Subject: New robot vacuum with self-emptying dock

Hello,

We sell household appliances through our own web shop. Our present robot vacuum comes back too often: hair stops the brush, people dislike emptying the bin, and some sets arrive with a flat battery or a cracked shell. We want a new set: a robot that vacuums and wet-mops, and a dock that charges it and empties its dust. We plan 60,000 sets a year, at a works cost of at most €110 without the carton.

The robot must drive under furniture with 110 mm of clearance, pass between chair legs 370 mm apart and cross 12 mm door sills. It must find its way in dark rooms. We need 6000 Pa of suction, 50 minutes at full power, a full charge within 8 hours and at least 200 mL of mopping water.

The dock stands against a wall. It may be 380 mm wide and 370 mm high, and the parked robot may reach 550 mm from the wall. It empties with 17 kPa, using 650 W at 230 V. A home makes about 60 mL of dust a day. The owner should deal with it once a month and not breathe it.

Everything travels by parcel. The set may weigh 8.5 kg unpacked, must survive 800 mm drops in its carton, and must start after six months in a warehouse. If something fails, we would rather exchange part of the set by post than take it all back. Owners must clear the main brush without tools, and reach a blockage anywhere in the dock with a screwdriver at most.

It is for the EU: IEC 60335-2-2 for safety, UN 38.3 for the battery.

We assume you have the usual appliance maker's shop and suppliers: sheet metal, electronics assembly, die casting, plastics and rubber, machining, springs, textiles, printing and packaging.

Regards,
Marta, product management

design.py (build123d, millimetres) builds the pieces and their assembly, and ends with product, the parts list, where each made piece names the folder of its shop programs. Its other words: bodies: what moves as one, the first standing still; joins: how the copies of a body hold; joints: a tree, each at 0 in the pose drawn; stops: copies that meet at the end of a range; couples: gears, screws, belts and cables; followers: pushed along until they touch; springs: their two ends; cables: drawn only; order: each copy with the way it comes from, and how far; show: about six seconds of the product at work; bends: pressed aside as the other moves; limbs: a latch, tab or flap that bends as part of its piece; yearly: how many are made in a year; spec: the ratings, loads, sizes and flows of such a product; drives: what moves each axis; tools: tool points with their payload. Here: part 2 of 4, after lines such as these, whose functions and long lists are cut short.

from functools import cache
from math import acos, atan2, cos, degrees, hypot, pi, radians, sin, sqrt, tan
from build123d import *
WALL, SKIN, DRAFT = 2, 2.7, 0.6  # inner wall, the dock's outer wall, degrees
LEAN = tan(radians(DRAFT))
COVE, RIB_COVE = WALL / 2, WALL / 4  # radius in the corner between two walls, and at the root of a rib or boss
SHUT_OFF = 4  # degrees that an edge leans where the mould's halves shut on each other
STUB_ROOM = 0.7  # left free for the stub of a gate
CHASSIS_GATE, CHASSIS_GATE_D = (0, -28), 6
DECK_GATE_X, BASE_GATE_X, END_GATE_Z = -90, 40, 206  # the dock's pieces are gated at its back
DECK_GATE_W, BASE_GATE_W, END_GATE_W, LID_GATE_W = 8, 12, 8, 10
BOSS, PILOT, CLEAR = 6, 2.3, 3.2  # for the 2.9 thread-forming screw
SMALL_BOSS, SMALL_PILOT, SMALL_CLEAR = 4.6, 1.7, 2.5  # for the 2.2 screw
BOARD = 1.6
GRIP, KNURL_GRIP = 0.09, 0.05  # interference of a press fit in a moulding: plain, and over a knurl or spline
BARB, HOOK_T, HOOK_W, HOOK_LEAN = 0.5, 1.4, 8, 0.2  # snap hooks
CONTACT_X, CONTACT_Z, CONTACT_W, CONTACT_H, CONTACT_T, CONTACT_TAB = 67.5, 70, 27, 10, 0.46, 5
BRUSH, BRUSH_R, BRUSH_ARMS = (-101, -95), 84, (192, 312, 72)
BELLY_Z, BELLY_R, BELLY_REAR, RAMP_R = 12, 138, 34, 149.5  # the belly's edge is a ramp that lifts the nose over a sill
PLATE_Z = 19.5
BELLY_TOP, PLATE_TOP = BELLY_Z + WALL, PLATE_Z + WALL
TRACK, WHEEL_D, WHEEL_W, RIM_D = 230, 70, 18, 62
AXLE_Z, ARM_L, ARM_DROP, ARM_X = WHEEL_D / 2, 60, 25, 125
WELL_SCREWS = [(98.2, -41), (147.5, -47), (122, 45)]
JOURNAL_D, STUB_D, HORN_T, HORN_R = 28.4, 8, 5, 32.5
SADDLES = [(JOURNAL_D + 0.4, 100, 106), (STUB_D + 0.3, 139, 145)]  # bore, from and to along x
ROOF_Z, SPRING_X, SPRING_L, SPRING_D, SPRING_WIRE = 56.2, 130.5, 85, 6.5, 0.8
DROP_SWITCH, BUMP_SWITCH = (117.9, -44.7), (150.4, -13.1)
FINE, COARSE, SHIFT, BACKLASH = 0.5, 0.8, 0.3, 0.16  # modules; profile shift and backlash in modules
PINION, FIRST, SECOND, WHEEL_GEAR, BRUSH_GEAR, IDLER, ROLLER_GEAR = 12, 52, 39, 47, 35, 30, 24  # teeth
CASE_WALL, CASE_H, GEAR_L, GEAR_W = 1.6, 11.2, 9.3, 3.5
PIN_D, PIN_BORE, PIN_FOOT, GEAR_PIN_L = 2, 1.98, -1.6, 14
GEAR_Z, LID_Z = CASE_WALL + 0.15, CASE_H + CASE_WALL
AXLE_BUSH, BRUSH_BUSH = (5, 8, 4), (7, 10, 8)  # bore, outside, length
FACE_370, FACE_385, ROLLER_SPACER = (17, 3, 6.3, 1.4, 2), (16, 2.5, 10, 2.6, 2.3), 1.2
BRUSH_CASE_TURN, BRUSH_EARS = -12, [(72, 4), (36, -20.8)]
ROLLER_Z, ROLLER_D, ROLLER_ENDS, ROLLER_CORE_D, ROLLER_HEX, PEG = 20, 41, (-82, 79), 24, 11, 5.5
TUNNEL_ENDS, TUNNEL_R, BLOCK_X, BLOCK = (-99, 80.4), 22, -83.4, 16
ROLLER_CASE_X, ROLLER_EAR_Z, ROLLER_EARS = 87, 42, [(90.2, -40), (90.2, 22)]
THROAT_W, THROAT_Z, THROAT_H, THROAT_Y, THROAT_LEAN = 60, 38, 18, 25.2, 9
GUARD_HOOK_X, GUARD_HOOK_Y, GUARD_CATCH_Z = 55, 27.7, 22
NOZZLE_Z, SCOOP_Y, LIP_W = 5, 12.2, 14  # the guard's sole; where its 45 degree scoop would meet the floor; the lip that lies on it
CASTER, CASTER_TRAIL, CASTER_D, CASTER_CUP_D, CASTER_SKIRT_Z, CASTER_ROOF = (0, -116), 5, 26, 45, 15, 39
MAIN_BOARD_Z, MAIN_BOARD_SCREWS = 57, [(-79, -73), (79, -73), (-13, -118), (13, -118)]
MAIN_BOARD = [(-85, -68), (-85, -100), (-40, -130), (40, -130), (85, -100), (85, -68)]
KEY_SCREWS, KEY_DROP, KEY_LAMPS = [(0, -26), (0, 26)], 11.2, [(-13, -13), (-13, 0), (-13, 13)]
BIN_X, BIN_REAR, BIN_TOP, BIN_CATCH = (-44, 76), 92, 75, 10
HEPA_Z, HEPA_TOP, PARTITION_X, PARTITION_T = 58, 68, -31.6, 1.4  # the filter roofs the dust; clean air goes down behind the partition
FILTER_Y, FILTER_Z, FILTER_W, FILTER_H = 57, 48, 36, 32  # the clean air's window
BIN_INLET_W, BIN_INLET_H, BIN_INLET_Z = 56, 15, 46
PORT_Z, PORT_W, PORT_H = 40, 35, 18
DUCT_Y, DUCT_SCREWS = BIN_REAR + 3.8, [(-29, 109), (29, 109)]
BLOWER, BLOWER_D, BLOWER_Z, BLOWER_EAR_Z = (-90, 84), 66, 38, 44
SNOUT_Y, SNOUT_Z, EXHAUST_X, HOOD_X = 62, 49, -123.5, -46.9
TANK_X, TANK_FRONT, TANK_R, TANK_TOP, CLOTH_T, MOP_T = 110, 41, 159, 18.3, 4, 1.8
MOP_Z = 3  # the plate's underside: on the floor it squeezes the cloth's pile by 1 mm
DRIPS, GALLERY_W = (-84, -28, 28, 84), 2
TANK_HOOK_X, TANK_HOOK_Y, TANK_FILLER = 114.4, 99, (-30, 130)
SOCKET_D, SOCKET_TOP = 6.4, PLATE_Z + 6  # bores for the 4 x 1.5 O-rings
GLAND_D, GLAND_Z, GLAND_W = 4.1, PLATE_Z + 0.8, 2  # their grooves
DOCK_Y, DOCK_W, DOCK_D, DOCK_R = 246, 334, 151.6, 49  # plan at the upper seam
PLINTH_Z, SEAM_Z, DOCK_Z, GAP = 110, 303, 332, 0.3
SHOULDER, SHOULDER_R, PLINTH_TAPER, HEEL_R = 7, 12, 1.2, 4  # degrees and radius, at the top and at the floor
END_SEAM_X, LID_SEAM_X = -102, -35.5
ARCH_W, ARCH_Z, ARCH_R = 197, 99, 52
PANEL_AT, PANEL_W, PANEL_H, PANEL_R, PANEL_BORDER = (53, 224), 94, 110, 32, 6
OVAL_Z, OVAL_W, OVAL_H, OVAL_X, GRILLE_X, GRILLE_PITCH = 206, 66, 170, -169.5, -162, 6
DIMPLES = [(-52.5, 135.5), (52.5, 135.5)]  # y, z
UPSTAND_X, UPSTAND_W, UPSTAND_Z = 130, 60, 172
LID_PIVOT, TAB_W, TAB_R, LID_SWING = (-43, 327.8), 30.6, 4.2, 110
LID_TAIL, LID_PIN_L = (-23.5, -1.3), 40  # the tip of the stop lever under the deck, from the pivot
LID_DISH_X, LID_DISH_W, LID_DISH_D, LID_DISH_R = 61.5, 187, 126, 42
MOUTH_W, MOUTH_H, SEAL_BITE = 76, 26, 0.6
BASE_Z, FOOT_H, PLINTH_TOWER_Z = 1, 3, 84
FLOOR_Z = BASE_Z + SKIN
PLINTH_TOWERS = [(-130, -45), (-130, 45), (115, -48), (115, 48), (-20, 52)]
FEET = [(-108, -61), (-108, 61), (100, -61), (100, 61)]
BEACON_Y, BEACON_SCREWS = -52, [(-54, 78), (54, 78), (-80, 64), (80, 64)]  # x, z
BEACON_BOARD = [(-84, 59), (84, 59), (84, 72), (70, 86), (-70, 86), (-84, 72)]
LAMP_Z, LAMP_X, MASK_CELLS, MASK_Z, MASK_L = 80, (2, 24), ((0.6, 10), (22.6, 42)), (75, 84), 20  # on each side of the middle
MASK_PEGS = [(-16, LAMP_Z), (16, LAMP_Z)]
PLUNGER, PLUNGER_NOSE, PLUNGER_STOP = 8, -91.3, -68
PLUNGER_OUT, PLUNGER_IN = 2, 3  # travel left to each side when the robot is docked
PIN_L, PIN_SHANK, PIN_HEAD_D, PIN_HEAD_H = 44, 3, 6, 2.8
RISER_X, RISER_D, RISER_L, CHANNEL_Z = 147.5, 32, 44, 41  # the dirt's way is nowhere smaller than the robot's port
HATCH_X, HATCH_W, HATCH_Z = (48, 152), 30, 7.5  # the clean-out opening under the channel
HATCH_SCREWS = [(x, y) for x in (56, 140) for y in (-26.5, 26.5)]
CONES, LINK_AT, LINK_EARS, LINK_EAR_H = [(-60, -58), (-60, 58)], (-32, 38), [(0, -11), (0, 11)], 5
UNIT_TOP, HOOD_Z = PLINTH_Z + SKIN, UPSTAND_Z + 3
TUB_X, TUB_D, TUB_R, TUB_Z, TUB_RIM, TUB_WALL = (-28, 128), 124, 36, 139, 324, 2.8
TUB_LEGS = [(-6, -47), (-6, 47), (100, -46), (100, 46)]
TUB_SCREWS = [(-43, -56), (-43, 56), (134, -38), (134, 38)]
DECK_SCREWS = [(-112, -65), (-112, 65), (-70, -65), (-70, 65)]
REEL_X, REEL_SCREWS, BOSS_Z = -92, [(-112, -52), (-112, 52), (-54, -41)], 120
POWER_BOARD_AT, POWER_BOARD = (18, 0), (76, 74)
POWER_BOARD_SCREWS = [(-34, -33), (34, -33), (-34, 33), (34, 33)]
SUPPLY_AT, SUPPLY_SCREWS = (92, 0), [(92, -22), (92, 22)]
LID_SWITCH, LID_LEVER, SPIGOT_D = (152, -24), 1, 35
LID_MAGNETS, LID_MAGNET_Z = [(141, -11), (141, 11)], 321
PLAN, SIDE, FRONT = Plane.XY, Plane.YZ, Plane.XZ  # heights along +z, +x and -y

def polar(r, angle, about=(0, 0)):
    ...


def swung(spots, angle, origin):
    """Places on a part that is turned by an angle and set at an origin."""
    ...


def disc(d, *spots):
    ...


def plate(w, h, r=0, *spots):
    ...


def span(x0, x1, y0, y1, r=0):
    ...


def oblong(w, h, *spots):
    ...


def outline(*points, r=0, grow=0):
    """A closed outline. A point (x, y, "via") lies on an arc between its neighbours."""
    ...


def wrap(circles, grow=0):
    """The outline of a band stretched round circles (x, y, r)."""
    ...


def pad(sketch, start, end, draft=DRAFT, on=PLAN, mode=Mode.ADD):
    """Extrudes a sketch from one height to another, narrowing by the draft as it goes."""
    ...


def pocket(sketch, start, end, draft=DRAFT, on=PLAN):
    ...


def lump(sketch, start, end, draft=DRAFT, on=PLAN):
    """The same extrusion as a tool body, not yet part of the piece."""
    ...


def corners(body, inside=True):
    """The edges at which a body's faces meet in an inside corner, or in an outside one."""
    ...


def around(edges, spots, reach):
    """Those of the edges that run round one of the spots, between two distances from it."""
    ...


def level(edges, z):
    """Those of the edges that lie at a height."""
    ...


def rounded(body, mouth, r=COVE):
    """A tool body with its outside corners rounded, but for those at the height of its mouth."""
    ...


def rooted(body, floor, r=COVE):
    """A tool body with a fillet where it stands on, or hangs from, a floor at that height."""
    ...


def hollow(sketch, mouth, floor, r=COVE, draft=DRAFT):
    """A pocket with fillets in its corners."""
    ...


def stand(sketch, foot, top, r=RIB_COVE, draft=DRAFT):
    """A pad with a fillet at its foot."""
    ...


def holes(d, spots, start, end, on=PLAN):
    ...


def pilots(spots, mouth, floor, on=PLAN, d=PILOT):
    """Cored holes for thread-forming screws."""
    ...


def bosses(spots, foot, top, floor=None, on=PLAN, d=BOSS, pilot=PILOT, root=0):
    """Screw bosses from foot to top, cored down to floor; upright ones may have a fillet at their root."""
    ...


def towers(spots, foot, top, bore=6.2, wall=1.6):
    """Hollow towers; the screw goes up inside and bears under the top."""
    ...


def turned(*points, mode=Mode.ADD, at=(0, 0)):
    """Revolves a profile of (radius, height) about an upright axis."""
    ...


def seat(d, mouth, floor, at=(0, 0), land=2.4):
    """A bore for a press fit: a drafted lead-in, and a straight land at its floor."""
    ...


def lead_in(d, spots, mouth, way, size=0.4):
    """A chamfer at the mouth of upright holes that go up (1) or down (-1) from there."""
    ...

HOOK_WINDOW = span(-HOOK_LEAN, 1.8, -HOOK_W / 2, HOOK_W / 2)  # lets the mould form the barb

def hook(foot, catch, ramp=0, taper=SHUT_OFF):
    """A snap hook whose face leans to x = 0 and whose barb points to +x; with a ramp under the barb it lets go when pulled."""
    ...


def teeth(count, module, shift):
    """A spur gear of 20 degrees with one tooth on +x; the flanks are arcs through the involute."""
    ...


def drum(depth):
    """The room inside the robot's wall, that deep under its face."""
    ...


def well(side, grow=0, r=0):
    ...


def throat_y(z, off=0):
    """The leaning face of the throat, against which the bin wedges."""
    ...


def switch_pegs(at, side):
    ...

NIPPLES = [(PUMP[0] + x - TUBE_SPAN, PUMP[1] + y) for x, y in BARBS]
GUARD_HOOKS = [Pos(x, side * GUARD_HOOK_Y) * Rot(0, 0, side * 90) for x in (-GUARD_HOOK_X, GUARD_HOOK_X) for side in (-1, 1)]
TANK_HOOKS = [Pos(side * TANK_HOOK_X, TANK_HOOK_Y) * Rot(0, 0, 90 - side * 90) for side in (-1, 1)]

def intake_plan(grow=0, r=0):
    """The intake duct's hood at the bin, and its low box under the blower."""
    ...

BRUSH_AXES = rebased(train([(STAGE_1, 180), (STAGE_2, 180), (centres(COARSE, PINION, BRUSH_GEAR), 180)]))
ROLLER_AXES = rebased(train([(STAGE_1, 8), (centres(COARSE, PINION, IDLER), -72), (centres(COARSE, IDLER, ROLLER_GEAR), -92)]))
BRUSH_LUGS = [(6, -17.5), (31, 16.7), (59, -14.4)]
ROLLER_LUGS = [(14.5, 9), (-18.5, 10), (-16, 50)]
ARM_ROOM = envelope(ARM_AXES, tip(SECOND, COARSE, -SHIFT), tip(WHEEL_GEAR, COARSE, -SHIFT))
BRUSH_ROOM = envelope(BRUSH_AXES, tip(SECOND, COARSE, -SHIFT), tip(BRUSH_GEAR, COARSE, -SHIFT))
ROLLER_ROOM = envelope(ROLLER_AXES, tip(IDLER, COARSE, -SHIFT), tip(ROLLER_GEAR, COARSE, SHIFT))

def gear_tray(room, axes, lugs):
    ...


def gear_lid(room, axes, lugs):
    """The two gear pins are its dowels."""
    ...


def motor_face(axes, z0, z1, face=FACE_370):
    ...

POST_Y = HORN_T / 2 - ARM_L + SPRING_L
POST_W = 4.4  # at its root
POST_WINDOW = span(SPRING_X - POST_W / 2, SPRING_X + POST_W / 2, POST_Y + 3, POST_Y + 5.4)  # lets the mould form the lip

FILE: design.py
def wheel_housing():
    stop = -ARM_L + HORN_T / 2 / cos(radians(ARM_DROP)) + (ROOF_Z - AXLE_Z) * tan(radians(ARM_DROP))

    def shape(less):
        plan = lump(well(1, WALL - 0.14 - less), AXLE_Z, 80)
        roof = outline((-90, AXLE_Z), (-90, ROOF_Z - less), (-35, ROOF_Z - less), (-18, 61 - less), (50, 61 - less), (50, AXLE_Z))
        low = lump(span(-90, 50, AXLE_Z, ROOF_Z - less), 95, 150, 0, SIDE)
        hood = lump(disc(WHEEL_D + 8 - 2 * less, (0, AXLE_Z)), 95, 150, 0, SIDE) & lump(span(90, 127 - less, -60, 60), AXLE_Z, 80)
        slope = lump(roof, 95, 150, 0, SIDE) & lump(span(122.4 + less, 160, -99, 60), AXLE_Z, 80)
        return [plan & part for part in (low, hood, slope)]

    with BuildPart() as p:
        add(shape(0))
        fillet(corners(p.part), RIB_COVE)
        for x, y in WELL_SCREWS:
            inward = (min(max(x, 103), 142.5), min(y, 39.2))
            pad(wrap([(x, y, 3.4), (*inward, 3.4)]), AXLE_Z, AXLE_Z + WALL, 0)
        add([rounded(room, AXLE_Z) for room in shape(WALL - 0.14)], mode=Mode.SUBTRACT)
        holes(CLEAR, WELL_SCREWS, AXLE_Z, AXLE_Z + WALL)
        for d, x0, x1 in SADDLES:
            holes(d, [(-ARM_L, AXLE_Z)], x0, x1, SIDE)
        pocket(span(ARM_X - 0.5, ARM_X + 9.5, -ARM_L - HORN_T / 2, stop), ROOF_Z, ROOF_Z - WALL, 0)
        pad(span(ARM_X + 1, ARM_X + 7, -1.2, 1.2), 60, AXLE_Z + ARM_ROOM[3][2] + CASE_WALL, 0)  # takes the wheel's load over the axle
        # the spring's other hook lies under the lip of a post
        y, z = POST_Y, AXLE_Z + HORN_R
        post = outline((y - 8, 60.5), (y + 3.2, 60.5), (y + 3.3, z + 0.7), (y + 4.5, z + 0.7), (y + 4.5, z + 2), (y + 3, z + 3.5),
                       (y + 0.04, z + 3.5), (y - 0.03, z - 3.5))
        add(lump(post, SPRING_X - 3, SPRING_X + 3, 0, SIDE) & lump(plate(POST_W, 30, 0, (SPRING_X, y)), 60.5, z + 3.5, SHUT_OFF))
        pocket(POST_WINDOW, 61, 59, 0)
        pad(disc(2 + GRIP, *switch_pegs(DROP_SWITCH, 1)), ROOF_Z, ROOF_Z + 4, 0)
    return p.part


def make_left_housing():
    return wheel_housing()


def make_right_housing():
    with BuildPart() as p:
        add(mirror(wheel_housing(), Plane.YZ, mode=Mode.PRIVATE))
    return p.part


def shaft_pinion(face):
    """Pressed on the motor's splined shaft."""
    with BuildPart() as p:
        pad(teeth(PINION, FINE, SHIFT), 0, 4.4, 0)
        holes(face[-1] - KNURL_GRIP, [(0, 0)], 0, 4.4)
        lead_in(face[-1] - KNURL_GRIP, [(0, 0)], 0, 1, 0.3)
    return p.part


def make_motor_pinion():
    return shaft_pinion(FACE_370)


def make_roller_pinion():
    return shaft_pinion(FACE_385)


def step_gear(count, module, entry):
    """A wheel and a pinion in one, running on a steel pin that comes in at the entry."""
    with BuildPart() as p:
        pad(disc(5), 0, 0.5, 0)
        pad(teeth(count, module, -SHIFT), 0.5, 0.5 + GEAR_W, 0)
        pad(teeth(PINION, COARSE, SHIFT), 0.5 + GEAR_W, GEAR_L, 0)
        pocket(disc(module * count - 7) - disc(6), 0.5, 2, 0)
        holes(PIN_D + 0.12, [(0, 0)], 0, GEAR_L)
        lead_in(PIN_D + 0.12, [(0, 0)], *entry)
    return p.part


def make_first_gear():
    return step_gear(FIRST, FINE, (0, 1))


def make_second_gear():
    return step_gear(SECOND, COARSE, (GEAR_L, -1))


def make_wheel_gear():
    with BuildPart() as p:
        pad(teeth(WHEEL_GEAR, COARSE, -SHIFT), 0.5, 4.5, 0)
        pocket(disc(COARSE * WHEEL_GEAR - 8), 4.5, 2.7, 0)
        pad(disc(9.5), 0, 0.5, 0)
        pad(disc(9.5), 0.5, GEAR_L)
        seat(AXLE[5][0] - KNURL_GRIP, GEAR_L, 0, land=GEAR_L - 1)
    return p.part


# diameter and length along it: the hub's knurled seat, a journal, the gear's knurled seat, a journal
AXLE = [(3.7, 0), (4.5, 0.4), (4.5, 11.6), (4.96, 12), (4.96, 19.8), (5.5, 19.8), (5.5, 28.3), (4.96, 29), (4.96, 32.6), (4.16, 33)]


def make_axle():
    with BuildPart() as p:
        turned((0, 0), *[(d / 2, z) for d, z in AXLE], (0, AXLE[-1][1]))
    return p.part


def bush(bore, outer, length):
    with BuildPart() as p:
        pad(disc(outer) - disc(bore), 0, length, 0)
    return p.part


def make_axle_bush():
    return bush(*AXLE_BUSH)


def make_brush_bush():
    return bush(*BRUSH_BUSH)


def make_wheel_hub():
    with BuildPart() as p:
        pad(disc(RIM_D), 0, WHEEL_W)
        pocket(disc(RIM_D - 4), WHEEL_W, WALL)
        pad(disc(17), WALL, WHEEL_W - 0.5)  # hair labyrinth
        for angle in range(30, 360, 60):
            pad(Rot(0, 0, angle) * span(7.8, RIM_D / 2 - 1.2, -0.8, 0.8), WALL, 12)
        fillet(corners(p.part).filter_by(GeomType.CIRCLE, reverse=True) - level(p.edges(), WALL), 1.5 * COVE)
        fillet(level(corners(p.part), WALL), COVE)
        pocket(disc(13.9), WHEEL_W - 0.5, WALL, 1)
        pad(disc(8.8), WALL, 13)
        fillet(level(corners(p.part), WALL), COVE)
        seat(AXLE[1][0] - KNURL_GRIP, 13, WALL, land=8)
        holes(5, [(0, 0)], 0, WALL)
    return p.part


def make_tyre():
    lugs, half = 20, WHEEL_W / 2
    with BuildPart() as p:
        for end, turn in ((0, 0), (WHEEL_W, 180 / lugs)):
            gaps = [Rot(0, 0, turn + 360 * k / lugs) * plate(3.2, 3.4, 0, (WHEEL_D / 2, 0)) for k in range(lugs)]
            pad(disc(WHEEL_D) - gaps, half, end, 0)
        pocket(disc(RIM_D), 0, WHEEL_W)
    return p.part


def coil(outer, wire, length):
    with BuildPart() as p:
        pad(disc(outer) - disc(outer - 2 * wire), 0, length, 0)
    return p.part


def make_arm_spring():
    return coil(SPRING_D, SPRING_WIRE, SPRING_L)


def make_brush_case():
    with BuildPart() as p:
        for at, root in zip(BRUSH_EARS, (BRUSH_AXES[0], (BRUSH_EARS[1][0], -10))):
            pad(wrap([(*at, 3), (*root, 5)]), 0, WALL, 0)
        gear_tray(BRUSH_ROOM, BRUSH_AXES, BRUSH_LUGS)
        holes(SMALL_CLEAR, BRUSH_EARS, 0, WALL)
        pad(disc(14.1), 0, BELLY_Z + 0.5 - PLATE_TOP)
        seat(BRUSH_BUSH[1] - GRIP, CASE_WALL, -6.4, land=3.4)
        holes(7.6, [(0, 0)], -6.4, -10)
    return p.part


def make_brush_lid():
    with BuildPart() as p:
        gear_lid(BRUSH_ROOM, BRUSH_AXES, BRUSH_LUGS)
        motor_face(BRUSH_AXES, CASE_H, LID_Z)
        holes(3.2, [(0, 0)], CASE_H, LID_Z)
    return p.part


BRUSH_SEAT, BRUSH_SQUARE = 7, 5  # height of the shaft's end, and its square


def make_brush_gear():
    end = BRUSH_SEAT - PLATE_TOP - GEAR_Z
    with BuildPart() as p:
        pad(teeth(BRUSH_GEAR, COARSE, -SHIFT), 0.5, 4.3, 0)
        hollow(disc(COARSE * BRUSH_GEAR - 8) - disc(6), 4.3, 2.7, draft=0)
        pad(disc(9), 0.5, 0, 0)
        pad(disc(6.92), 0, end + 4.5)
        pad(plate(BRUSH_SQUARE, BRUSH_SQUARE, 0.6), end + 4.5, end)
        pad(disc(4.2), 4.3, GEAR_L)
        pad(disc(3), GEAR_L, GEAR_L + 1.6, 0)
        pilots([(0, 0)], end, 2)
    return p.part


SLEEVE_Z, SLEEVE_R, TUFT_D, TUFT_ROOT = 6.4, 30, 2.8, 18
HUB_R, HUB_Z = 7, (3.2, 9.6)


def hub_body():
    """The hub's outside; its flutes key the rubber."""
    flutes = disc(3, *[polar(HUB_R + 0.4, angle) for angle in (60, 180, 300)])
    return lump(disc(2 * HUB_R) - flutes, *HUB_Z)


def make_brush_hub():
    with BuildPart() as p:
        add(hub_body())
        pad(disc(9), HUB_Z[1], 11.3)
        pocket(disc(6.4), HUB_Z[0], BRUSH_SEAT - 1.4)
        pocket(plate(BRUSH_SQUARE + 0.1, BRUSH_SQUARE + 0.1, 0.5), 11.3, BRUSH_SEAT)
        holes(CLEAR, [(0, 0)], 3, BRUSH_SEAT)
    return p.part


def brush_arms_blank():
    """Rubber arms, which fold back against a wall or a sill."""
    with BuildPart() as p:
        turned((0, HUB_Z[0]), (8.5, HUB_Z[0]), (10.5, SLEEVE_Z), (9, HUB_Z[1]), (0, HUB_Z[1]))
        for angle in (0, 120, 240):
            add(Rot(0, 0, angle) * lump(disc(4.8, (0, SLEEVE_Z)), HUB_R, SLEEVE_R, 0, SIDE))
        add(hub_body(), mode=Mode.SUBTRACT)
    return p.part


def make_brush_arms():
    with BuildPart() as p:
        add(brush_arms_blank())
        for angle in (0, 120, 240):
            add(Rot(0, 0, angle) * lump(disc(TUFT_D, (0, SLEEVE_Z)), TUFT_ROOT, SLEEVE_R, 0, SIDE), mode=Mode.SUBTRACT)
    return p.part


def tuft():
    """Nylon bristles that droop to the floor and fan out."""
    rows = ((SLEEVE_R + 0.2, SLEEVE_Z, 3.4, 3.2), (42, 4.8, 3.5, 2.8), (56, 2.4, 4.2, 2.2), (70, 1.1, 6, 1.6), (BRUSH_R, 0.7, 8, 1.3))
    with BuildPart() as p:
        for r, z, width, height in rows:
            with BuildSketch(SIDE.offset(r)):
                with Locations((0, z)):
                    Ellipse(width / 2, height / 2)
        loft()
        pad(disc(TUFT_D - 0.05, (0, SLEEVE_Z)), TUFT_ROOT, SLEEVE_R + 0.2, 0, SIDE)
    return p.part


def make_roller_case():
    ear_y = ROLLER_EAR_Z - ROLLER_Z
    across = Plane.XZ.offset(-ear_y)
    with BuildPart() as p:
        pad(span(ROLLER_EARS[0][1] - 3.3, ROLLER_EARS[1][1] + 3.6, ear_y, ear_y + WALL), 0, 7.4)
        gear_tray(ROLLER_ROOM, ROLLER_AXES, ROLLER_LUGS)
        holes(CLEAR, [(y, x - ROLLER_CASE_X) for x, y in ROLLER_EARS], 1, -3, across)
        pad(disc(26, ROLLER_AXES[0]), 0, -ROLLER_SPACER, 0)
        motor_face(ROLLER_AXES, -ROLLER_SPACER, CASE_WALL, FACE_385)
        pad(disc(22.8), 0, -4.4, 1.5)
        seat(19 - GRIP, -4.4, 0.6)
        holes(17, [(0, 0)], 0.6, CASE_WALL)
    return p.part


def make_roller_lid():
    with BuildPart() as p:
        gear_lid(ROLLER_ROOM, ROLLER_AXES, ROLLER_LUGS)
        holes(5.2, [(0, 0)], CASE_H, LID_Z)
    return p.part


def make_idler_gear():
    with BuildPart() as p:
        pad(disc(4.6), 5.3, 0)
        pad(teeth(IDLER, COARSE, -SHIFT), 5.3, 5.3 + GEAR_W, 0)
        pad(disc(5), 5.3 + GEAR_W, GEAR_L, 0)
        pocket(disc(COARSE * IDLER - 8) - disc(6), 5.3 + GEAR_W, 7.3, 0)
        holes(PIN_D + 0.12, [(0, 0)], 0, GEAR_L)
        lead_in(PIN_D + 0.12, [(0, 0)], 0, 1)
    return p.part


def make_roller_gear():
    low = GEAR_Z + 5.3
    with BuildPart() as p:
        pad(teeth(ROLLER_GEAR, COARSE, SHIFT), low, low + GEAR_W, 0)
        pad(disc(11.8), low, 0.6)
        pad(disc(10 + GRIP), 0.6, -4.4, 0)
        pad(disc(7), low + GEAR_W, GEAR_Z + GEAR_L, 0)
        pad(disc(5), GEAR_Z + GEAR_L, LID_Z, 0)
        pocket(plate(PEG + 0.3, PEG + 0.3, 0.8), -4.4, low + 1.5)
        holes(2, [(0, 0)], LID_Z, low + 3)
    return p.part


# ================================================================ robot: roller and caster
def hexagon(flats):
    return outline(*[polar(flats / sqrt(3), 60 * k + 30) for k in range(6)])


def dovetail(play):
    r = ROLLER_CORE_D / 2
    return [(r + 0.2, -1 - play), (r - 1.2, -1 - play), (r - 3.5 - play, -2.1 - play), (r - 3.5 - play, 2.1 + play), (r - 1.2, 1 + play),
            (r + 0.2, 1 + play)]


STRIP_L = ROLLER_ENDS[1] - ROLLER_ENDS[0] - 5


def core_section():
    return disc(ROLLER_CORE_D) - hexagon(ROLLER_HEX + 2) - [Rot(0, 0, 60 * k) * outline(*dovetail(0.08)) for k in range(6)]


def make_roller_core():
    with BuildPart() as p:
        pad(core_section(), 0, STRIP_L, 0)
    return p.part


def blade_section(half=0.55):
    return outline(*dovetail(0), (ROLLER_D / 2, half), (ROLLER_D / 2, -half))  # the tips bend 0.5 on the floor


def make_roller_blade():  # straight blades and bristle rows
    with BuildPart() as p:
        pad(blade_section(), 0, STRIP_L, 0)
    return p.part


def bristle_strip():
    with BuildPart() as p:
        pad(blade_section(1.8), 0, STRIP_L, 0)
    return p.part


def roller_cap():
    pad(disc(ROLLER_CORE_D + 3), 0, 2.5, 0)
    pad(hexagon(ROLLER_HEX + 2 + GRIP), 0, -6, 0)
    pocket(disc(9.4), -6, 0)


def make_drive_cap():
    with BuildPart() as p:
        roller_cap()
        pad(plate(PEG, PEG, 0.9), 2.5, 11)
        pocket(disc(2.4), 0, 9)
    return p.part


def make_idle_cap():
    with BuildPart() as p:
        roller_cap()
        pad(disc(7), 0, -5)
        pad(disc(5.6), 2.5, 3.9, 0)
        holes(4 - GRIP, [(0, 0)], 3.9, -3.5)
    return p.part


def make_bearing_block():
    with BuildPart() as p:
        pad(plate(BLOCK, BLOCK, 3), 10, 0)
        holes(9 - GRIP, [(0, 0)], 0, 4)
        holes(7, [(0, 0)], 4, 5.5)
        pocket(plate(BLOCK - 4, BLOCK - 4, 1.5), 10, 5.5)
    return p.part


def flat_piece(sketch, thickness):
    """Anything that is cut from sheet."""
    with BuildPart() as p:
        pad(sketch, 0, thickness, 0)
    return p.part


def make_felt_ring():
    return flat_piece(disc(24) - disc(8), 1)


def make_brush_guard():
    low = BELLY_Z - WALL
    with BuildPart() as p:
        pad(span(TUNNEL_ENDS[0] - 2, TUNNEL_ENDS[1] + 1.9, -32, 32, 4), BELLY_Z, low, 0)
        # the nozzle reaches down round the roller: a ramp in front, a scoop behind, and closed ends
        x0, x1 = ROLLER_ENDS[0] - 1.3, TUNNEL_ENDS[1] - 0.2
        nozzle = outline((-25, low), (-17.5, NOZZLE_Z), (SCOOP_Y + NOZZLE_Z + 2.6, NOZZLE_Z), (SCOOP_Y + low + 2.6, low))
        add(lump(nozzle, -100, 100, 0, SIDE) & lump(span(x0 - WALL, x1 + WALL, -40, 40), low, NOZZLE_Z))
        fillet(corners(p.part).filter_by(lambda edge: edge.center().X < x0), COVE)
        mouth = outline((-22, BELLY_Z), (-15.8, NOZZLE_Z + 1), (-15.8, NOZZLE_Z), (SCOOP_Y + NOZZLE_Z + 0.6, NOZZLE_Z),
                        (SCOOP_Y + NOZZLE_Z + 0.6, NOZZLE_Z + 0.6), (SCOOP_Y + BELLY_Z, BELLY_Z))
        add(lump(mouth, -100, 100, 0, SIDE) & lump(span(x0, x1, -40, 40), BELLY_Z, NOZZLE_Z), mode=Mode.SUBTRACT)
        pad(span(BLOCK_X - 12.6, BLOCK_X - 10.1, -6, 6), BELLY_Z, ROLLER_Z - 4)  # keeps the bearing block home
        pocket(plate(CHASSIS_GATE_D + 3, CHASSIS_GATE_D + 3, 0, CHASSIS_GATE), BELLY_Z, BELLY_Z - STUB_ROOM, 0)
        for place in GUARD_HOOKS:
            add(place * hook(BELLY_Z, GUARD_CATCH_Z - 0.15, ramp=0.7))
            pocket(place * HOOK_WINDOW, BELLY_Z, low, 0)
    return p.part


def make_guard_lip():
    return flat_piece(plate(162, LIP_W, 0.5, (0, LIP_W / 2)), 1)


def make_caster_fork():
    """Its cheeks are skids, which lift the nose until the wheel has only 6 mm of a sill left to climb."""
    top, cheek, reach = CASTER_ROOF - 2, 6.3, 21
    with BuildPart() as p:
        pad(disc(CASTER_CUP_D - 2), CASTER_SKIRT_Z, top, 1)
        pocket(disc(CASTER_CUP_D - 5.6), CASTER_SKIRT_Z, top - WALL, 1)
        side = outline((-reach, top - 1), (-reach, CASTER_SKIRT_Z), (-4, 5), (CASTER_TRAIL + 4, 5), (reach, CASTER_SKIRT_Z), (reach, top - 1))
        for s in (-1, 1):
            add(lump(side, -20, 20, 0, SIDE) & lump(span(s * (cheek - 0.2), s * (cheek + 2.9), -30, 30) & disc(CASTER_CUP_D - 3.6), top - 1, 4))
        pad(disc(8), top, CASTER_ROOF, 0)
        pad(disc(8), top - WALL, CASTER_D + 1.5)
        seat(STEM_D - GRIP, CASTER_ROOF, CASTER_D + 2.7, land=7.5)
        holes(3 - GRIP, [(CASTER_TRAIL, CASTER_D / 2)], -12, 12, SIDE)
    return p.part


def make_caster_wheel():
    r = CASTER_D / 2
    with BuildPart() as p:
        turned((1.6, -6), (3.2, -6), (3.3, -1), (r - 3, -1), (r - 2.8, -5.6), (r - 1.2, -5.6), (r, 0, "via"), (r - 1.2, 5.6),
               (r - 2.8, 5.6), (r - 3, 1), (3.3, 1), (3.2, 6), (1.6, 6))
    return p.part


STEM_D, STEM_L, STEM_HEAD = 4, 20, (7, 1.5)


def make_caster_stem():
    with BuildPart() as p:
        pad(disc(STEM_D), 0, -STEM_L, 0)
        pad(disc(STEM_HEAD[0]), 0, STEM_HEAD[1], 0)
        ends = p.edges().filter_by(GeomType.CIRCLE).sort_by(Axis.Z)
        chamfer([ends[0], ends[-1]], 0.4)
    return p.part


# ================================================================ robot: air and water
def bin_plan(z, grow=0):
    out = LEAN * (z - PLATE_TOP) + grow
    return span(BIN_X[0] - out, BIN_X[1] + out, throat_y(z, 3 - grow), BIN_REAR + out, 4 + grow)


BIN_MID, BIN_FACES = sum(BIN_X) / 2, (throat_y(BIN_TOP, 2.8), BIN_REAR + 1.5)  # the faces of the lid's catches, front and rear
BIN_HOOKS = [Pos(BIN_MID, y + side * 0.1) * Rot(0, 0, -side * 90) for y, side in zip(BIN_FACES, (-1, 1))]


def bin_ears(grow=0, reach=4.4):
    return span(BIN_MID - 7 - grow, BIN_MID + 7 + grow, BIN_FACES[0] - reach - grow, BIN_FACES[1] + reach + grow, 1 + grow)


def make_bin():
    with BuildPart() as p:
        # the chamfer at its foot leads it in between the seals
        loft([Pos(0, 0, z) * bin_plan(z, grow) for z, grow in ((PLATE_TOP, -1), (PLATE_TOP + 2, 0), (BIN_TOP, 0))], ruled=True)
        pad(span(BIN_MID - 5, BIN_MID + 5, *BIN_FACES), BIN_TOP, BIN_TOP - BIN_CATCH)
        loft([Pos(0, 0, z) * bin_plan(z, -WALL) for z in (PLATE_TOP + WALL, BIN_TOP)], ruled=True, mode=Mode.SUBTRACT)
        # the partition, and ribs that carry the filter
        root = LEAN * (HEPA_TOP - PLATE_TOP - WALL)
        inside = loft([Pos(0, 0, z) * bin_plan(z, -WALL / 2) for z in (PLATE_TOP + WALL, BIN_TOP)], ruled=True, mode=Mode.PRIVATE)
        add(lump(span(PARTITION_X - PARTITION_T - root, PARTITION_X + root, 0, 120), PLATE_TOP + WALL, HEPA_TOP) & inside)
        fillet(corners(p.part).filter_by(lambda edge: edge.center().Z < HEPA_Z), COVE)
        posts = [plate(2.2, 9, 0, (x, BIN_REAR)) for x in (-25, 30, 62)]
        posts += [plate(9, 2.2, 0, (BIN_X[1], 45)), plate(4, 2.2, 0, (PARTITION_X + 1.5, 45))]
        add(lump(Sketch() + posts, PLATE_TOP + WALL, HEPA_Z) & inside)
        pocket(plate(BIN_INLET_W, BIN_INLET_H, 3, (0, BIN_INLET_Z)), -20, -34, 0, FRONT)
        pocket(plate(PORT_W, PORT_H, 4, (0, PORT_Z)), -BIN_REAR - 2, -BIN_REAR + 3, 0, FRONT)
        pocket(plate(FILTER_W, FILTER_H, 3, (FILTER_Y, FILTER_Z)), BIN_X[0] - 2, BIN_X[0] + 3, 0, SIDE)
    return p.part


def lid_catch():
    """A square barb, so that the bin can be carried by its lid; a finger lifts it by the flared tip."""
    catch, back = BIN_CATCH + 0.05, -HOOK_T - 0.4
    side = outline((back, 0), (-HOOK_LEAN, 0), (0, catch), (BARB + 0.1, catch), (BARB + 0.1, catch + 0.6), (-3.3, catch + 3.6),
                   (-4.2, catch + 2.4), (back - 0.1, catch + 0.4))
    return lump(side, -HOOK_W, HOOK_W, 0, FRONT) & lump(plate(20, HOOK_W), 0, catch + 4, SHUT_OFF)


def make_bin_lid():
    grips = [(BIN_MID + x, 58) for x in (-14, 14)]
    with BuildPart() as p:
        pad(bin_plan(BIN_TOP) + bin_ears(reach=1.9), BIN_TOP, BIN_TOP + WALL, 0)
        for place in BIN_HOOKS:
            add(Pos(0, 0, BIN_TOP) * place * Rot(180, 0, 0) * lid_catch())
            pocket(place * HOOK_WINDOW, BIN_TOP, BIN_TOP + WALL, 0)
        loft([Pos(0, 0, z) * bin_plan(z, -0.1 - WALL) for z in (BIN_TOP - 3, BIN_TOP)], ruled=True)
        hollow(bin_plan(BIN_TOP - 3, -2 * WALL), BIN_TOP - 3, BIN_TOP, draft=0)
        # the finger wells, and a peg at each corner, hold the filter down
        stand(plate(22, 22, 6, *grips), BIN_TOP, HEPA_TOP, COVE, 3)
        hollow(plate(18, 18, 4, *grips), BIN_TOP + WALL, HEPA_TOP + WALL, COVE, 3)
        pad(disc(2.4, *[(x, y) for x in (PARTITION_X + 3, BIN_X[1] - 6.5) for y in (32, BIN_REAR - 7)]), BIN_TOP, HEPA_TOP)
    return p.part


def make_bin_flap():
    """A thin hinge, and a thick panel that the blower can't draw through the port."""
    with BuildPart() as p:
        pad(plate(PORT_W + 5, PORT_H + 8, 3, (0, 1.5)), 0, 1, 0)
        pad(span(-PORT_W / 2 - 2, PORT_W / 2 + 2, -PORT_H / 2 - 2, PORT_H / 2 - 0.5, 2.6), 1, 3.4, 20)
    return p.part


def make_inlet_flap():
    """Lies on the inside of the bin's inlet and keeps the dust in; either fan lifts it."""
    return flat_piece(plate(BIN_INLET_W + 4, BIN_INLET_H + 6, 2, (0, 1)), 0.5)


def frame(w, h, land, thickness):
    return flat_piece(plate(w + 2 * land, h + 2 * land, land) - plate(w, h, 1.5), thickness)


def make_throat_seal():
    return frame(THROAT_W - 1, THROAT_H - 1, 4, 4)


def make_filter_seal():
    return frame(FILTER_W + 1, FILTER_H + 1, 4, 4)


def make_port_seal():
    return frame(PORT_W + 9, PORT_H + 11, 5, 5)


def make_intake_duct():
    (hood, low), (hood_room, low_room) = intake_plan(), intake_plan(-WALL)
    top = BLOWER_Z - WALL
    with BuildPart() as p:
        for plan, z in ((hood, 71), (low, top)):
            add(rounded(lump(plan, PLATE_TOP, z), PLATE_TOP, WALL))
        for plan, z in ((hood_room, 71), (low_room, top)):
            hollow(plan, PLATE_TOP, z - WALL)
        holes(30, [BLOWER], top - WALL, top)
        pocket(plate(FILTER_W, FILTER_H, 3, (FILTER_Y, FILTER_Z)), HOOD_X + 1, HOOD_X - 3, 0, SIDE)
    return p.part


def make_blower_seal():
    return flat_piece(disc(42) - disc(30), 3)


EXHAUST = (28, 28, 3, (SNOUT_Y, SNOUT_Z + 3))

def make_exhaust_duct():
    w, h, r, at = EXHAUST
    with BuildPart() as p:
        pad(plate(w, h, r, at), EXHAUST_X, -160, on=SIDE)
        pocket(plate(w - 3.4, h - 3.4, r - 1.5, at), -160, EXHAUST_X - WALL, on=SIDE)
        pocket(plate(20 - GRIP, 16 - GRIP, 2, (SNOUT_Y, SNOUT_Z)), EXHAUST_X, EXHAUST_X - WALL, 0, SIDE)
        add(drum(2.7), mode=Mode.INTERSECT)
    return p.part


def make_exhaust_foam():
    return flat_piece(plate(EXHAUST[0] - 2.8, EXHAUST[1] - 2.8, 1.8), 10)


def make_emptying_duct():
    ends = ((DUCT_Y, 9, 11, 1.5), (163, 1, 1, 0))
    bore = lambda grow: [FRONT.offset(-y).location * plate(PORT_W + w + grow, PORT_H + h + grow, 3 + grow / 2, (0, PORT_Z + up))
                         for y, w, h, up in ends]
    with BuildPart() as p:
        loft(bore(2 * WALL), ruled=True)
        pad(plate(PORT_W + 19, PORT_H + 21, 5, (0, PORT_Z + 1.5)), -DUCT_Y, -DUCT_Y - WALL, 0, FRONT)
        x, y = DUCT_SCREWS[1]
        pad(plate(2 * x + 9, WALL + 2 * LEAN * (y - DUCT_Y), 0, (0, PORT_Z)), -DUCT_Y, -y - 4, on=FRONT)
        pocket(oblong(CLEAR, 10 + CLEAR, *[(x, y + 5) for x, y in DUCT_SCREWS]), PORT_Z - WALL, PORT_Z + WALL, 0)
        loft(bore(0), ruled=True, mode=Mode.SUBTRACT)
        add(drum(2.35), mode=Mode.INTERSECT)
    return p.part


def tank_plan(grow=0, wide=0):
    with BuildSketch() as s:
        add(disc(2 * (TANK_R + grow)) & span(-TANK_X - grow - wide, TANK_X + grow + wide, TANK_FRONT - grow, 200))
        fillet(s.vertices(), 6 + grow)
    return s.sketch


MOP_TOP = MOP_Z + MOP_T
OUTLETS = [(x, NIPPLES[1][1]) for x in DRIPS]


def make_water_tank():
    roof = TANK_TOP - MOP_T
    with BuildPart() as p:
        pad(tank_plan(), MOP_TOP, TANK_TOP)
        hollow(tank_plan(-WALL), MOP_TOP, roof)
        # a gallery across the tank shares the pump's water among the outlets
        gallery = lambda width: oblong(DRIPS[-1] - DRIPS[0] + width + 2, width, (0, NIPPLES[1][1]))
        stand(gallery(GALLERY_W + 2.8) + plate(1.4, 34, 0, (-55, 70), (55, 70)), roof, MOP_TOP)
        hollow(gallery(GALLERY_W + 0.2), MOP_TOP, roof, RIB_COVE)
        pad(disc(5.5, NIPPLES[0]), roof, MOP_TOP + 1)  # dip tube
        # spigots with a groove for each O-ring
        r, bead = SOCKET_D / 2 - 0.25, GLAND_Z + GLAND_W
        for at in NIPPLES:
            turned((0, TANK_TOP), (r, TANK_TOP), (r, GLAND_Z), (GLAND_D / 2, GLAND_Z), (GLAND_D / 2, bead), (r, bead), (r, bead + 0.7),
                   (r - 0.5, bead + 1.2), (0, bead + 1.2), at=at)
        holes(2, NIPPLES[:1], SOCKET_TOP, MOP_TOP)
        holes(1.8, NIPPLES[1:], SOCKET_TOP, roof)
        holes(12, [TANK_FILLER], TANK_TOP, roof)
        pad(disc(8, (-95, 58), (95, 58), (-70, 128), (70, 128)), TANK_TOP, PLATE_Z, 0)
    return p.part


def make_mop_plate():
    with BuildPart() as p:
        pad(tank_plan(1, 8), MOP_Z, MOP_TOP, 0)
        pad(tank_plan(-WALL - 0.1) - tank_plan(-WALL - 1.3), MOP_TOP, MOP_TOP + 1.5, 0)  # locates the weld
        holes(1, OUTLETS, MOP_Z, MOP_TOP)
        for place in TANK_HOOKS:
            add(place * hook(MOP_TOP, PLATE_TOP + 0.05, taper=DRAFT))
            # a ribbed button on each hook: pressed from both sides, they let the tank go
            add(place * lump(plate(HOOK_W - 1, 1.4, 0, *[(0, z) for z in (11.5, 14.3, 17.1)]), -0.5, 6, on=SIDE))
    return p.part


def make_mop_cloth():
    return flat_piece(tank_plan(1, 8), CLOTH_T)


def make_tank_plug():
    with BuildPart() as p:
        turned((0, 1), (9, 1), (9, 0), (6.3, 0), (6.3, -3), (5.5, -4), (4.3, -4), (4.3, -0.5), (0, -0.5))
        holes(1, [(0, 0)], 1, -0.5)  # lets air in as the pump draws
    return p.part


def make_battery_pad():
    return flat_piece(plate(80, 30, 2), 3)


def make_main_board():
    return flat_piece(outline(*MAIN_BOARD) - disc(CLEAR, *MAIN_BOARD_SCREWS), BOARD)


KEY_BOARD = (36, 59)


def make_key_board():
    return flat_piece(plate(*KEY_BOARD) - disc(2.7, *KEY_SCREWS), BOARD)


# ================================================================ dock
def dock_y(z, depth=0):
    """Half the dock's depth at a height, that deep under its face."""
    return DOCK_D / 2 + LEAN * (SEAM_Z - max(z, PLINTH_Z)) - tan(radians(PLINTH_TAPER)) * max(PLINTH_Z - z, 0) - depth


def dock_x(z, depth=0):
    return dock_y(z, depth) + (DOCK_W - DOCK_D) / 2


def dock_plan(z, depth=0):
    return plate(2 * dock_x(z, depth), 2 * dock_y(z, depth), DOCK_R + dock_y(z, depth) - DOCK_D / 2)


def column(z0, z1, depth=0):
    return lump(dock_plan(z0, depth), z0, z1)


@cache
def crown(depth=0):
    """The rounded top that deck, handle and lid are cut from."""
    with BuildPart() as p:
        pad(dock_plan(SEAM_Z, depth), SEAM_Z, DOCK_Z - depth, SHOULDER)
        fillet(p.edges().group_by(Axis.Z)[-1], SHOULDER_R - depth)
    return p.part


def arch(grow=0):
    w, foot = ARCH_W / 2 + grow, -10
    with BuildSketch() as s:
        Polygon((-w - 0.7, foot), (w + 0.7, foot), (w - 0.5, ARCH_Z + grow), (0.5 - w, ARCH_Z + grow), align=None)
        fillet(s.vertices().group_by(Axis.Y)[-1], ARCH_R + grow)
    return s.sketch


def upstand(grow=0):
    return span(UPSTAND_X - grow, 200, -UPSTAND_W / 2 - grow, UPSTAND_W / 2 + grow, 3)


def plinth_wall(depth=0):
    return lump(dock_plan(PLINTH_Z, depth), PLINTH_Z, 0, PLINTH_TAPER)


@cache
def tub(depth=0):
    """The plinth's body, that deep under its face."""
    with BuildPart() as p:
        pad(dock_plan(PLINTH_Z, depth), PLINTH_Z, BASE_Z + depth, PLINTH_TAPER)
        fillet(p.edges().group_by(Axis.Z)[0], HEEL_R - depth)
    return p.part


def through_arch(grow, foot=0):
    return lump(arch(grow) & span(-200, 200, foot, 200), 82, 71.3, 0, FRONT)


def riser(grow=0):
    return oblong(RISER_D + 2 * grow, RISER_L + 2 * grow, (RISER_X, 0))


def riser_bore():
    return riser(-3.5)


def hatch(grow=0):
    return span(HATCH_X[0] - grow, HATCH_X[1] + grow, -HATCH_W / 2 - grow, HATCH_W / 2 + grow, 6 + grow)


def hatch_plate():
    return span(HATCH_X[0] - 8.5, HATCH_X[1] + 8.5, -30.5, 30.5, 7.5)


def platform(less=0):
    """Raises the channel's floor over the clean-out cover, that deep under its face; the dirt comes up a ramp."""
    top, x, foot = HATCH_Z + SKIN - less, HATCH_X[0] - 11 + 0.4 * less, FLOOR_Z - less
    ramp = outline((x - 6, foot - 1), (x - 6, foot), (x, top), (180, top), (180, foot - 1))
    return lump(ramp, -40, 40, 0, FRONT) & lump(span(0, dock_x(top, 0.5 + less), less - 34, 34 - less), foot - 1, top)


def make_plinth():
    with BuildPart() as p:
        add(tub())
        add(tub(SKIN), mode=Mode.SUBTRACT)
        tongue = lump(upstand(), PLINTH_Z, UPSTAND_Z) & column(PLINTH_Z, UPSTAND_Z)
        add(tongue - lump(dock_plan(UPSTAND_Z, SKIN - 1.2), UPSTAND_Z, PLINTH_Z))
        # the docking panel lies in a rebate
        add(through_arch(0) - plinth_wall(SKIN / 2), mode=Mode.SUBTRACT)
        add(through_arch(-4), mode=Mode.SUBTRACT)
        # a relief for the stub of the deck's gate
        pocket(plate(BASE_GATE_W + 2, 2 * STUB_ROOM, 0, (0, dock_y(PLINTH_Z, SKIN + 0.1))), PLINTH_Z, PLINTH_Z - SKIN - 0.3, 0)
        # ribs, towers and seats for the feet
        stand(plate(1.6, 60, 0, (-95, 0), (-55, 0)) + plate(80, 1.6, 0, (55, 42), (-80, -36), (67, -42)), FLOOR_Z, FLOOR_Z + 8)
        towers(PLINTH_TOWERS, BASE_Z, PLINTH_TOWER_Z, bore=7.6)
        fillet(around(corners(p.part), PLINTH_TOWERS, (5.5, 7)), COVE)
        pad(disc(15, *FEET), FLOOR_Z, FOOT_H + WALL)
        pocket(disc(10.6, *FEET), BASE_Z, FOOT_H)
        # the clean-out opening, and ribs that locate the duct for bonding
        add(platform() & tub(0.3))
        add(rounded(platform(SKIN), FLOOR_Z - SKIN - 1), mode=Mode.SUBTRACT)
        pocket(hatch(), HATCH_Z, HATCH_Z + SKIN, 0)
        pad(disc(BOSS, *HATCH_SCREWS), HATCH_Z + SKIN, HATCH_Z + 8.5)
        pilots(HATCH_SCREWS, HATCH_Z, HATCH_Z + 7)
        pad(plate(16, 1.6, 0, *[(100, side * (RISER_L / 2 + 0.9)) for side in (-1, 1)]), HATCH_Z + SKIN, HATCH_Z + SKIN + 2, 10)
        pad(plate(1.6, 16, 0, *[(side * 21.9, -31) for side in (-1, 1)]), FLOOR_Z, FLOOR_Z + 2, 10)
    return p.part


HATCH_GAP = 2.2  # for its gasket


def make_hatch_cover():
    """Its panel fills the opening, level with the channel's floor."""
    face = HATCH_Z - HATCH_GAP
    with BuildPart() as p:
        pad(hatch_plate(), face - WALL, face)
        pad(hatch(-0.3), face, HATCH_Z + SKIN)
        pocket(hatch(-0.3 - WALL), face - WALL, HATCH_Z + SKIN - WALL)
        pad(disc(BOSS, *HATCH_SCREWS), face, HATCH_Z)
        holes(CLEAR, HATCH_SCREWS, face - WALL, HATCH_Z)
    return p.part


def make_hatch_gasket():
    return flat_piece(hatch(6) - hatch(0.5), 3)


LINK_SCREWS = swung(LINK_EARS, 0, LINK_AT)


def make_plinth_deck():
    under = PLINTH_Z - SKIN
    with BuildPart() as p:
        pad(dock_plan(under, SKIN + 0.15), under, PLINTH_Z, 0)
        add(lump(upstand(), PLINTH_Z, UPSTAND_Z) & column(PLINTH_Z, UPSTAND_Z, SKIN + 0.3))
        room = lump(upstand(-WALL), under, UPSTAND_Z - WALL) & lump(dock_plan(PLINTH_Z, SKIN + 1.9), under, UPSTAND_Z)
        add(rounded(room, under, RIB_COVE), mode=Mode.SUBTRACT)
        pocket(riser_bore(), UPSTAND_Z, UPSTAND_Z - WALL, 0)
        pad(disc(16, *CONES), PLINTH_Z, PLINTH_Z + 6, 15)
        pocket(disc(12, *CONES), under, PLINTH_Z + 4, 10)
        pocket(plate(20.3, 10.3, 1, LINK_AT), PLINTH_Z, under, 0)
        bosses(LINK_SCREWS, under, under - LINK_EAR_H, under + 0.5, d=SMALL_BOSS, pilot=SMALL_PILOT)
        bosses(PLINTH_TOWERS, under, PLINTH_TOWER_Z, root=RIB_COVE)
    return p.part


PANEL_BACK = dock_y(PORT_Z, SKIN)


def make_plinth_duct():
    face, r, bend = 1.9 - PANEL_BACK, RISER_L / 2, RISER_D / 2
    end = RISER_X + bend
    plan = lambda less: outline((-21 + less, -50), (21 - less, -50), (21 - less, less - r), (RISER_X, less - r),
                                (*polar(bend - less, -45, (RISER_X, bend - r)), "via"), (end - less, bend - r), (end - less, r - bend),
                                (*polar(bend - less, 45, (RISER_X, r - bend)), "via"), (RISER_X, r - less), (4, r - less),
                                (*polar(25 - less, 135, (4, r - 25)), "via"), (-21 + less, r - 25))
    funnel = lambda less: outline((-42 + less, face + less), (42 - less, face + less), (42 - less, face + 10 - less / 2),
                                  (23 - less, -40 - less), (-23 + less, -40 - less), (-42 + less, face + 10 - less / 2))
    with BuildPart() as p:
        pad(plan(0), FLOOR_Z, CHANNEL_Z)
        pad(funnel(0), FLOOR_Z, PORT_Z + 17)
        fillet(level(corners(p.part), CHANNEL_Z), COVE)
        pad(riser(-0.5), CHANNEL_Z, UPSTAND_Z - WALL)
        for room, roof in ((plan(WALL), CHANNEL_Z), (funnel(WALL), PORT_Z + 17)):
            hollow(room, FLOOR_Z, roof - WALL)
        pocket(riser(-2.4), CHANNEL_Z - WALL - 2 * COVE, UPSTAND_Z - WALL)
        add(platform(), mode=Mode.SUBTRACT)
        pocket(oblong(MOUTH_W - 5, MOUTH_H - 5, (0, PORT_Z)), 1 - face, -3 - face, 0, FRONT)
    return p.part


def make_docking_panel():
    guides = [(side * CONTACT_X, CONTACT_Z) for side in (-1, 1)]
    with BuildPart() as p:
        # the panel stands a little proud, so that its rim is thick enough to fill
        add((through_arch(-0.15, BASE_Z + 1) & plinth_wall(-0.4)) - plinth_wall(SKIN / 2))
        add((through_arch(-4.15, BASE_Z + 1) & plinth_wall(0.8)) - plinth_wall(SKIN))
        # shallow brow and pads round the contacts
        brow = outline((-74, 86), (-58, 86), (-48, 92), (48, 92), (58, 86), (74, 86), (88, 58), (-88, 58), r=4)
        add(lump(brow - plate(15, 15, 3, *guides), 82, 70, 0, FRONT) - plinth_wall(0.2), mode=Mode.SUBTRACT)
        # guides and bosses behind
        inside = dock_y(CONTACT_Z, 1.5)
        pad(plate(PLUNGER + 3.8, PLUNGER + 3.8, 3, *guides), inside, PLUNGER_OUT - PLUNGER_STOP, on=FRONT)
        pocket(plate(PLUNGER + 0.5, PLUNGER + 0.5, 2.2, *guides), PLUNGER_OUT - PLUNGER_STOP, 82, on=FRONT)
        bosses(BEACON_SCREWS, inside, -BEACON_Y, inside - 1, FRONT)
        pocket(oblong(MOUTH_W, MOUTH_H, (0, PORT_Z)), 82, 70, 0, FRONT)
    return p.part


def make_mouth_seal():
    mouth = lambda grow, y: FRONT.offset(y).location * oblong(MOUTH_W + 2 * grow, MOUTH_H + 2 * grow, (0, PORT_Z))
    rows = ((-0.1, PANEL_BACK - 0.1), (-0.1, PANEL_BACK + 3), (2.5, PANEL_BACK + 5.5), (2, PANEL_BACK + 8.5), (7.5, PANEL_BACK + 15.5))
    with BuildPart() as p:
        pad(oblong(MOUTH_W + 6, MOUTH_H + 6, (0, PORT_Z)), PANEL_BACK - 2.5, PANEL_BACK - 0.1, 0, FRONT)
        loft([mouth(grow, y) for grow, y in rows], ruled=True)
        loft([mouth(grow - 1.6, y) for grow, y in ((-0.1, PANEL_BACK - 2.5), *rows[1:])], ruled=True, mode=Mode.SUBTRACT)
        add(Pos(0, -DOCK_Y) * drum(SEAL_BITE), mode=Mode.SUBTRACT)
    return p.part


def make_plunger():
    nose, tail = PLUNGER_NOSE - PLUNGER_STOP, BEACON_Y - PLUNGER_STOP - PLUNGER_IN
    with BuildPart() as p:
        pad(plate(PLUNGER, PLUNGER, 2), 0, nose)
        pad(plate(PLUNGER + 3, PLUNGER + 3, 2), 0, WALL, 0)
        pad(disc(5.2), WALL, tail)
        holes(PIN_SHANK, [(0, 0)], nose, tail)
    return p.part


def make_contact_pin():
    r, shank = PIN_HEAD_D / 2, PIN_SHANK / 2
    with BuildPart() as p:
        turned((0, PIN_L), (shank - 0.3, PIN_L), (shank, PIN_L - 0.3), (shank, 0), (r, 0), (r, -0.6), (2, -2.2, "via"), (0, -PIN_HEAD_H))
    return p.part


CONTACT_SPRING = (6.6, 0.45, BEACON_Y - PLUNGER_STOP - WALL)  # outside, wire, fitted length


def make_contact_spring():
    return coil(*CONTACT_SPRING)


def make_beacon_board():
    pins = [(side * CONTACT_X, CONTACT_Z) for side in (-1, 1)]
    return flat_piece(outline(*BEACON_BOARD) - disc(CLEAR, *BEACON_SCREWS) - disc(3.4, *pins) - disc(2.4, *MASK_PEGS), BOARD)


def mask_cells(grow=0, r=0):
    return Sketch() + [span(side * (x0 - grow), side * (x1 + grow), MASK_Z[0] - grow, MASK_Z[1] + grow, r)
                       for x0, x1 in MASK_CELLS for side in (-1, 1)]


def make_beacon_mask():
    """A cell for each lamp. The middle wall cuts the inner beams off 4 degrees past the centre line, so that they overlap in a narrow lane."""
    with BuildPart() as p:
        pad(mask_cells(1.4), BOARD, BOARD + MASK_L)
        pad(plate(2 * MASK_CELLS[1][0], 6, 0, (0, LAMP_Z)), BOARD, BOARD + 1.4, 0)
        pocket(mask_cells(r=RIB_COVE), BOARD, BOARD + MASK_L, -DRAFT)
        pad(disc(2.35, *MASK_PEGS), BOARD, -0.4)  # these pegs locate it for bonding
    return p.part


def make_power_board():
    return flat_piece(plate(*POWER_BOARD) - disc(CLEAR, *POWER_BOARD_SCREWS), BOARD)


def make_riser_seal():
    return flat_piece(Pos(-RISER_X, 0) * (riser(0.5) - riser_bore()), 4)


LUG_X = -147  # where the end shell's bosses meet the base


def make_unit_base():
    board = [(POWER_BOARD_AT[0] + x, POWER_BOARD_AT[1] + y) for x, y in POWER_BOARD_SCREWS]
    inside = column(PLINTH_Z, HOOD_Z + WALL, SKIN + 0.2)
    with BuildPart() as p:
        add(column(PLINTH_Z, UNIT_TOP + 6, SKIN + 0.2))
        hollow(dock_plan(PLINTH_Z, SKIN + 2.2), UNIT_TOP + 6, UNIT_TOP)
        # hood over the plinth's upstand
        add(rooted(lump(upstand(2.4), UNIT_TOP, HOOD_Z + WALL), UNIT_TOP) & inside)
        hollow(upstand(0.4), PLINTH_Z, HOOD_Z)
        pocket(riser_bore(), HOOD_Z, HOOD_Z + WALL, 0)
        stand(disc(19.4, *CONES), UNIT_TOP, PLINTH_Z + 8, COVE, 15)
        pocket(disc(16.2, *CONES), PLINTH_Z, PLINTH_Z + 6, 15)
        pocket(plate(20.3, 10.3, 1, LINK_AT), PLINTH_Z, UNIT_TOP, 0)
        bosses(LINK_SCREWS, UNIT_TOP, UNIT_TOP + LINK_EAR_H, UNIT_TOP - 0.5, d=SMALL_BOSS, pilot=SMALL_PILOT)
        towers(TUB_LEGS, PLINTH_Z, TUB_Z - 9)
        fillet(around(corners(p.part), TUB_LEGS, (4.5, 6)), COVE)
        bosses(REEL_SCREWS + SUPPLY_SCREWS + board, UNIT_TOP, BOSS_Z, UNIT_TOP - 1.2)
        # lugs for the end shell's screws
        for y, z in DIMPLES:
            pad(span(LUG_X - 0.24, LUG_X + 8, y - 3.4, y + 3.4), UNIT_TOP, z + 4)
            pocket(span(LUG_X + 1.6, LUG_X + 6.2, y - 1.6, y + 1.6), PLINTH_Z, z - 3.5)
        holes(PILOT, DIMPLES, LUG_X - 1, LUG_X + 9, SIDE)
    return p.part


def panel_outline(grow=0):
    return plate(PANEL_W + 2 * grow, PANEL_H + 2 * grow, PANEL_R + grow, PANEL_AT)


def tub_plan(z, grow=0):
    out = grow - LEAN * (TUB_RIM - z)
    return span(TUB_X[0] - out, TUB_X[1] + out, -TUB_D / 2 - out, TUB_D / 2 + out, TUB_R + out)


EAR_Z = SEAM_Z - SKIN - 0.5  # where the end shell is screwed up to the top plate


def switch_seat(grow=0):
    return plate(7 + 2 * grow, 15 + 2 * grow, 1 + grow, LID_SWITCH)


def make_unit_shell():
    under, (x, z) = SEAM_Z - SKIN, LID_PIVOT
    with BuildPart() as p:
        add(column(PLINTH_Z, SEAM_Z))
        pocket(span(-200, END_SEAM_X + GAP, -100, 100), PLINTH_Z, SEAM_Z, 0)
        add(column(PLINTH_Z, under, SKIN), mode=Mode.SUBTRACT)
        fillet(corners(p.part), SKIN / 2)
        add(lump(upstand(GAP), PLINTH_Z, UPSTAND_Z + GAP), mode=Mode.SUBTRACT)
        # rebate and window for the front panel
        add(lump(panel_outline(0.15), 82, 70, 0, FRONT) - column(PLINTH_Z, SEAM_Z, 1.2), mode=Mode.SUBTRACT)
        pocket(panel_outline(-PANEL_BORDER), 82, 70, 0, FRONT)
        # reliefs in the seams at the back, for the stubs of its neighbours' gates
        for width, at in ((LID_GATE_W, LID_DISH_X), (DECK_GATE_W, DECK_GATE_X)):
            pocket(plate(width + 2, 2 * SKIN, 0, (at, DOCK_D / 2)), SEAM_Z, SEAM_Z - STUB_ROOM, 0)
        pocket(plate(4 * SKIN, END_GATE_W + 2, 0, (dock_y(END_GATE_Z), END_GATE_Z)), END_SEAM_X, END_SEAM_X + STUB_ROOM, 0, SIDE)
        pocket(plate(BASE_GATE_W + 2, 2 * STUB_ROOM, 0, (BASE_GATE_X, dock_y(PLINTH_Z, SKIN + 0.1))), PLINTH_Z, PLINTH_Z + SKIN, 0)
        # top plate under deck and lid
        pad(dock_plan(SEAM_Z, SKIN + 0.3) & span(-200, -90, -100, 100), under, SEAM_Z, 0)
        pocket(tub_plan(SEAM_Z, 0.9) + plate(16, 12, 3, (-100, 48)) + switch_seat(1.2), SEAM_Z, under, 0)
        pad(disc(7, *DECK_SCREWS[:2]), under, EAR_Z, 0)
        holes(CLEAR, TUB_SCREWS + DECK_SCREWS[:2], SEAM_Z, EAR_Z)
        bosses(DECK_SCREWS[2:], under, SEAM_Z - 12, SEAM_Z)
        stand(disc(9.8, *LID_MAGNETS), SEAM_Z, LID_MAGNET_Z - 0.2)
        pocket(disc(6.2, *LID_MAGNETS), under, LID_MAGNET_Z - 5)
        holes(6.1, LID_MAGNETS, LID_MAGNET_Z - 0.2, LID_MAGNET_Z - 3.2)
        # the lid's pin drops into two forks, and its tail meets a stop
        top, r = DOCK_Z - WALL - 0.2, 1.55
        for side in (-1, 1):
            lug = lump(span(x - 26, x + 4.6, side * (TAB_W / 2 - 0.1), side * (TAB_W / 2 + 3.8)), SEAM_Z, top)
            add(lug & lump(outline((x - 25, SEAM_Z), (x + 5, SEAM_Z), (x + 5, top), (x - 5, top)), -30, 30, 0, FRONT))
        pocket(outline((x - r - 0.05, top), (x - r, z), (x, z - r, "via"), (x + r, z), (x + r + 0.05, top)), -25, 25, 0, FRONT)
        (stop, height), = swung([LID_TAIL], LID_SWING, LID_PIVOT)
        pad(span(stop - LEAN * (height - SEAM_Z), stop + 2.6, -14, 14), SEAM_Z, height + 3)
    return p.part


def oval(grow=0):
    return oblong(OVAL_W + 2 * grow, OVAL_H + 2 * grow, (0, OVAL_Z))


@cache
def end_body(depth):
    """The dock's left end; its flanks close in a little, so that it draws along x."""
    sections = []
    for z in (PLINTH_Z - 2, SEAM_Z + 2):
        x, y, lean = -dock_x(z, depth), dock_y(z, depth), LEAN * (dock_x(z) + END_SEAM_X)
        with BuildSketch(Plane.XY.offset(z)) as s:
            Polygon((END_SEAM_X, -y), (END_SEAM_X, y), (x, y - lean), (x, lean - y), align=None)
            fillet(s.vertices().group_by(Axis.X)[0], DOCK_R - 0.7 + y - DOCK_D / 2)
        sections.append(s.sketch.face().outer_wire())
    return Solid.make_loft(sections, ruled=True)
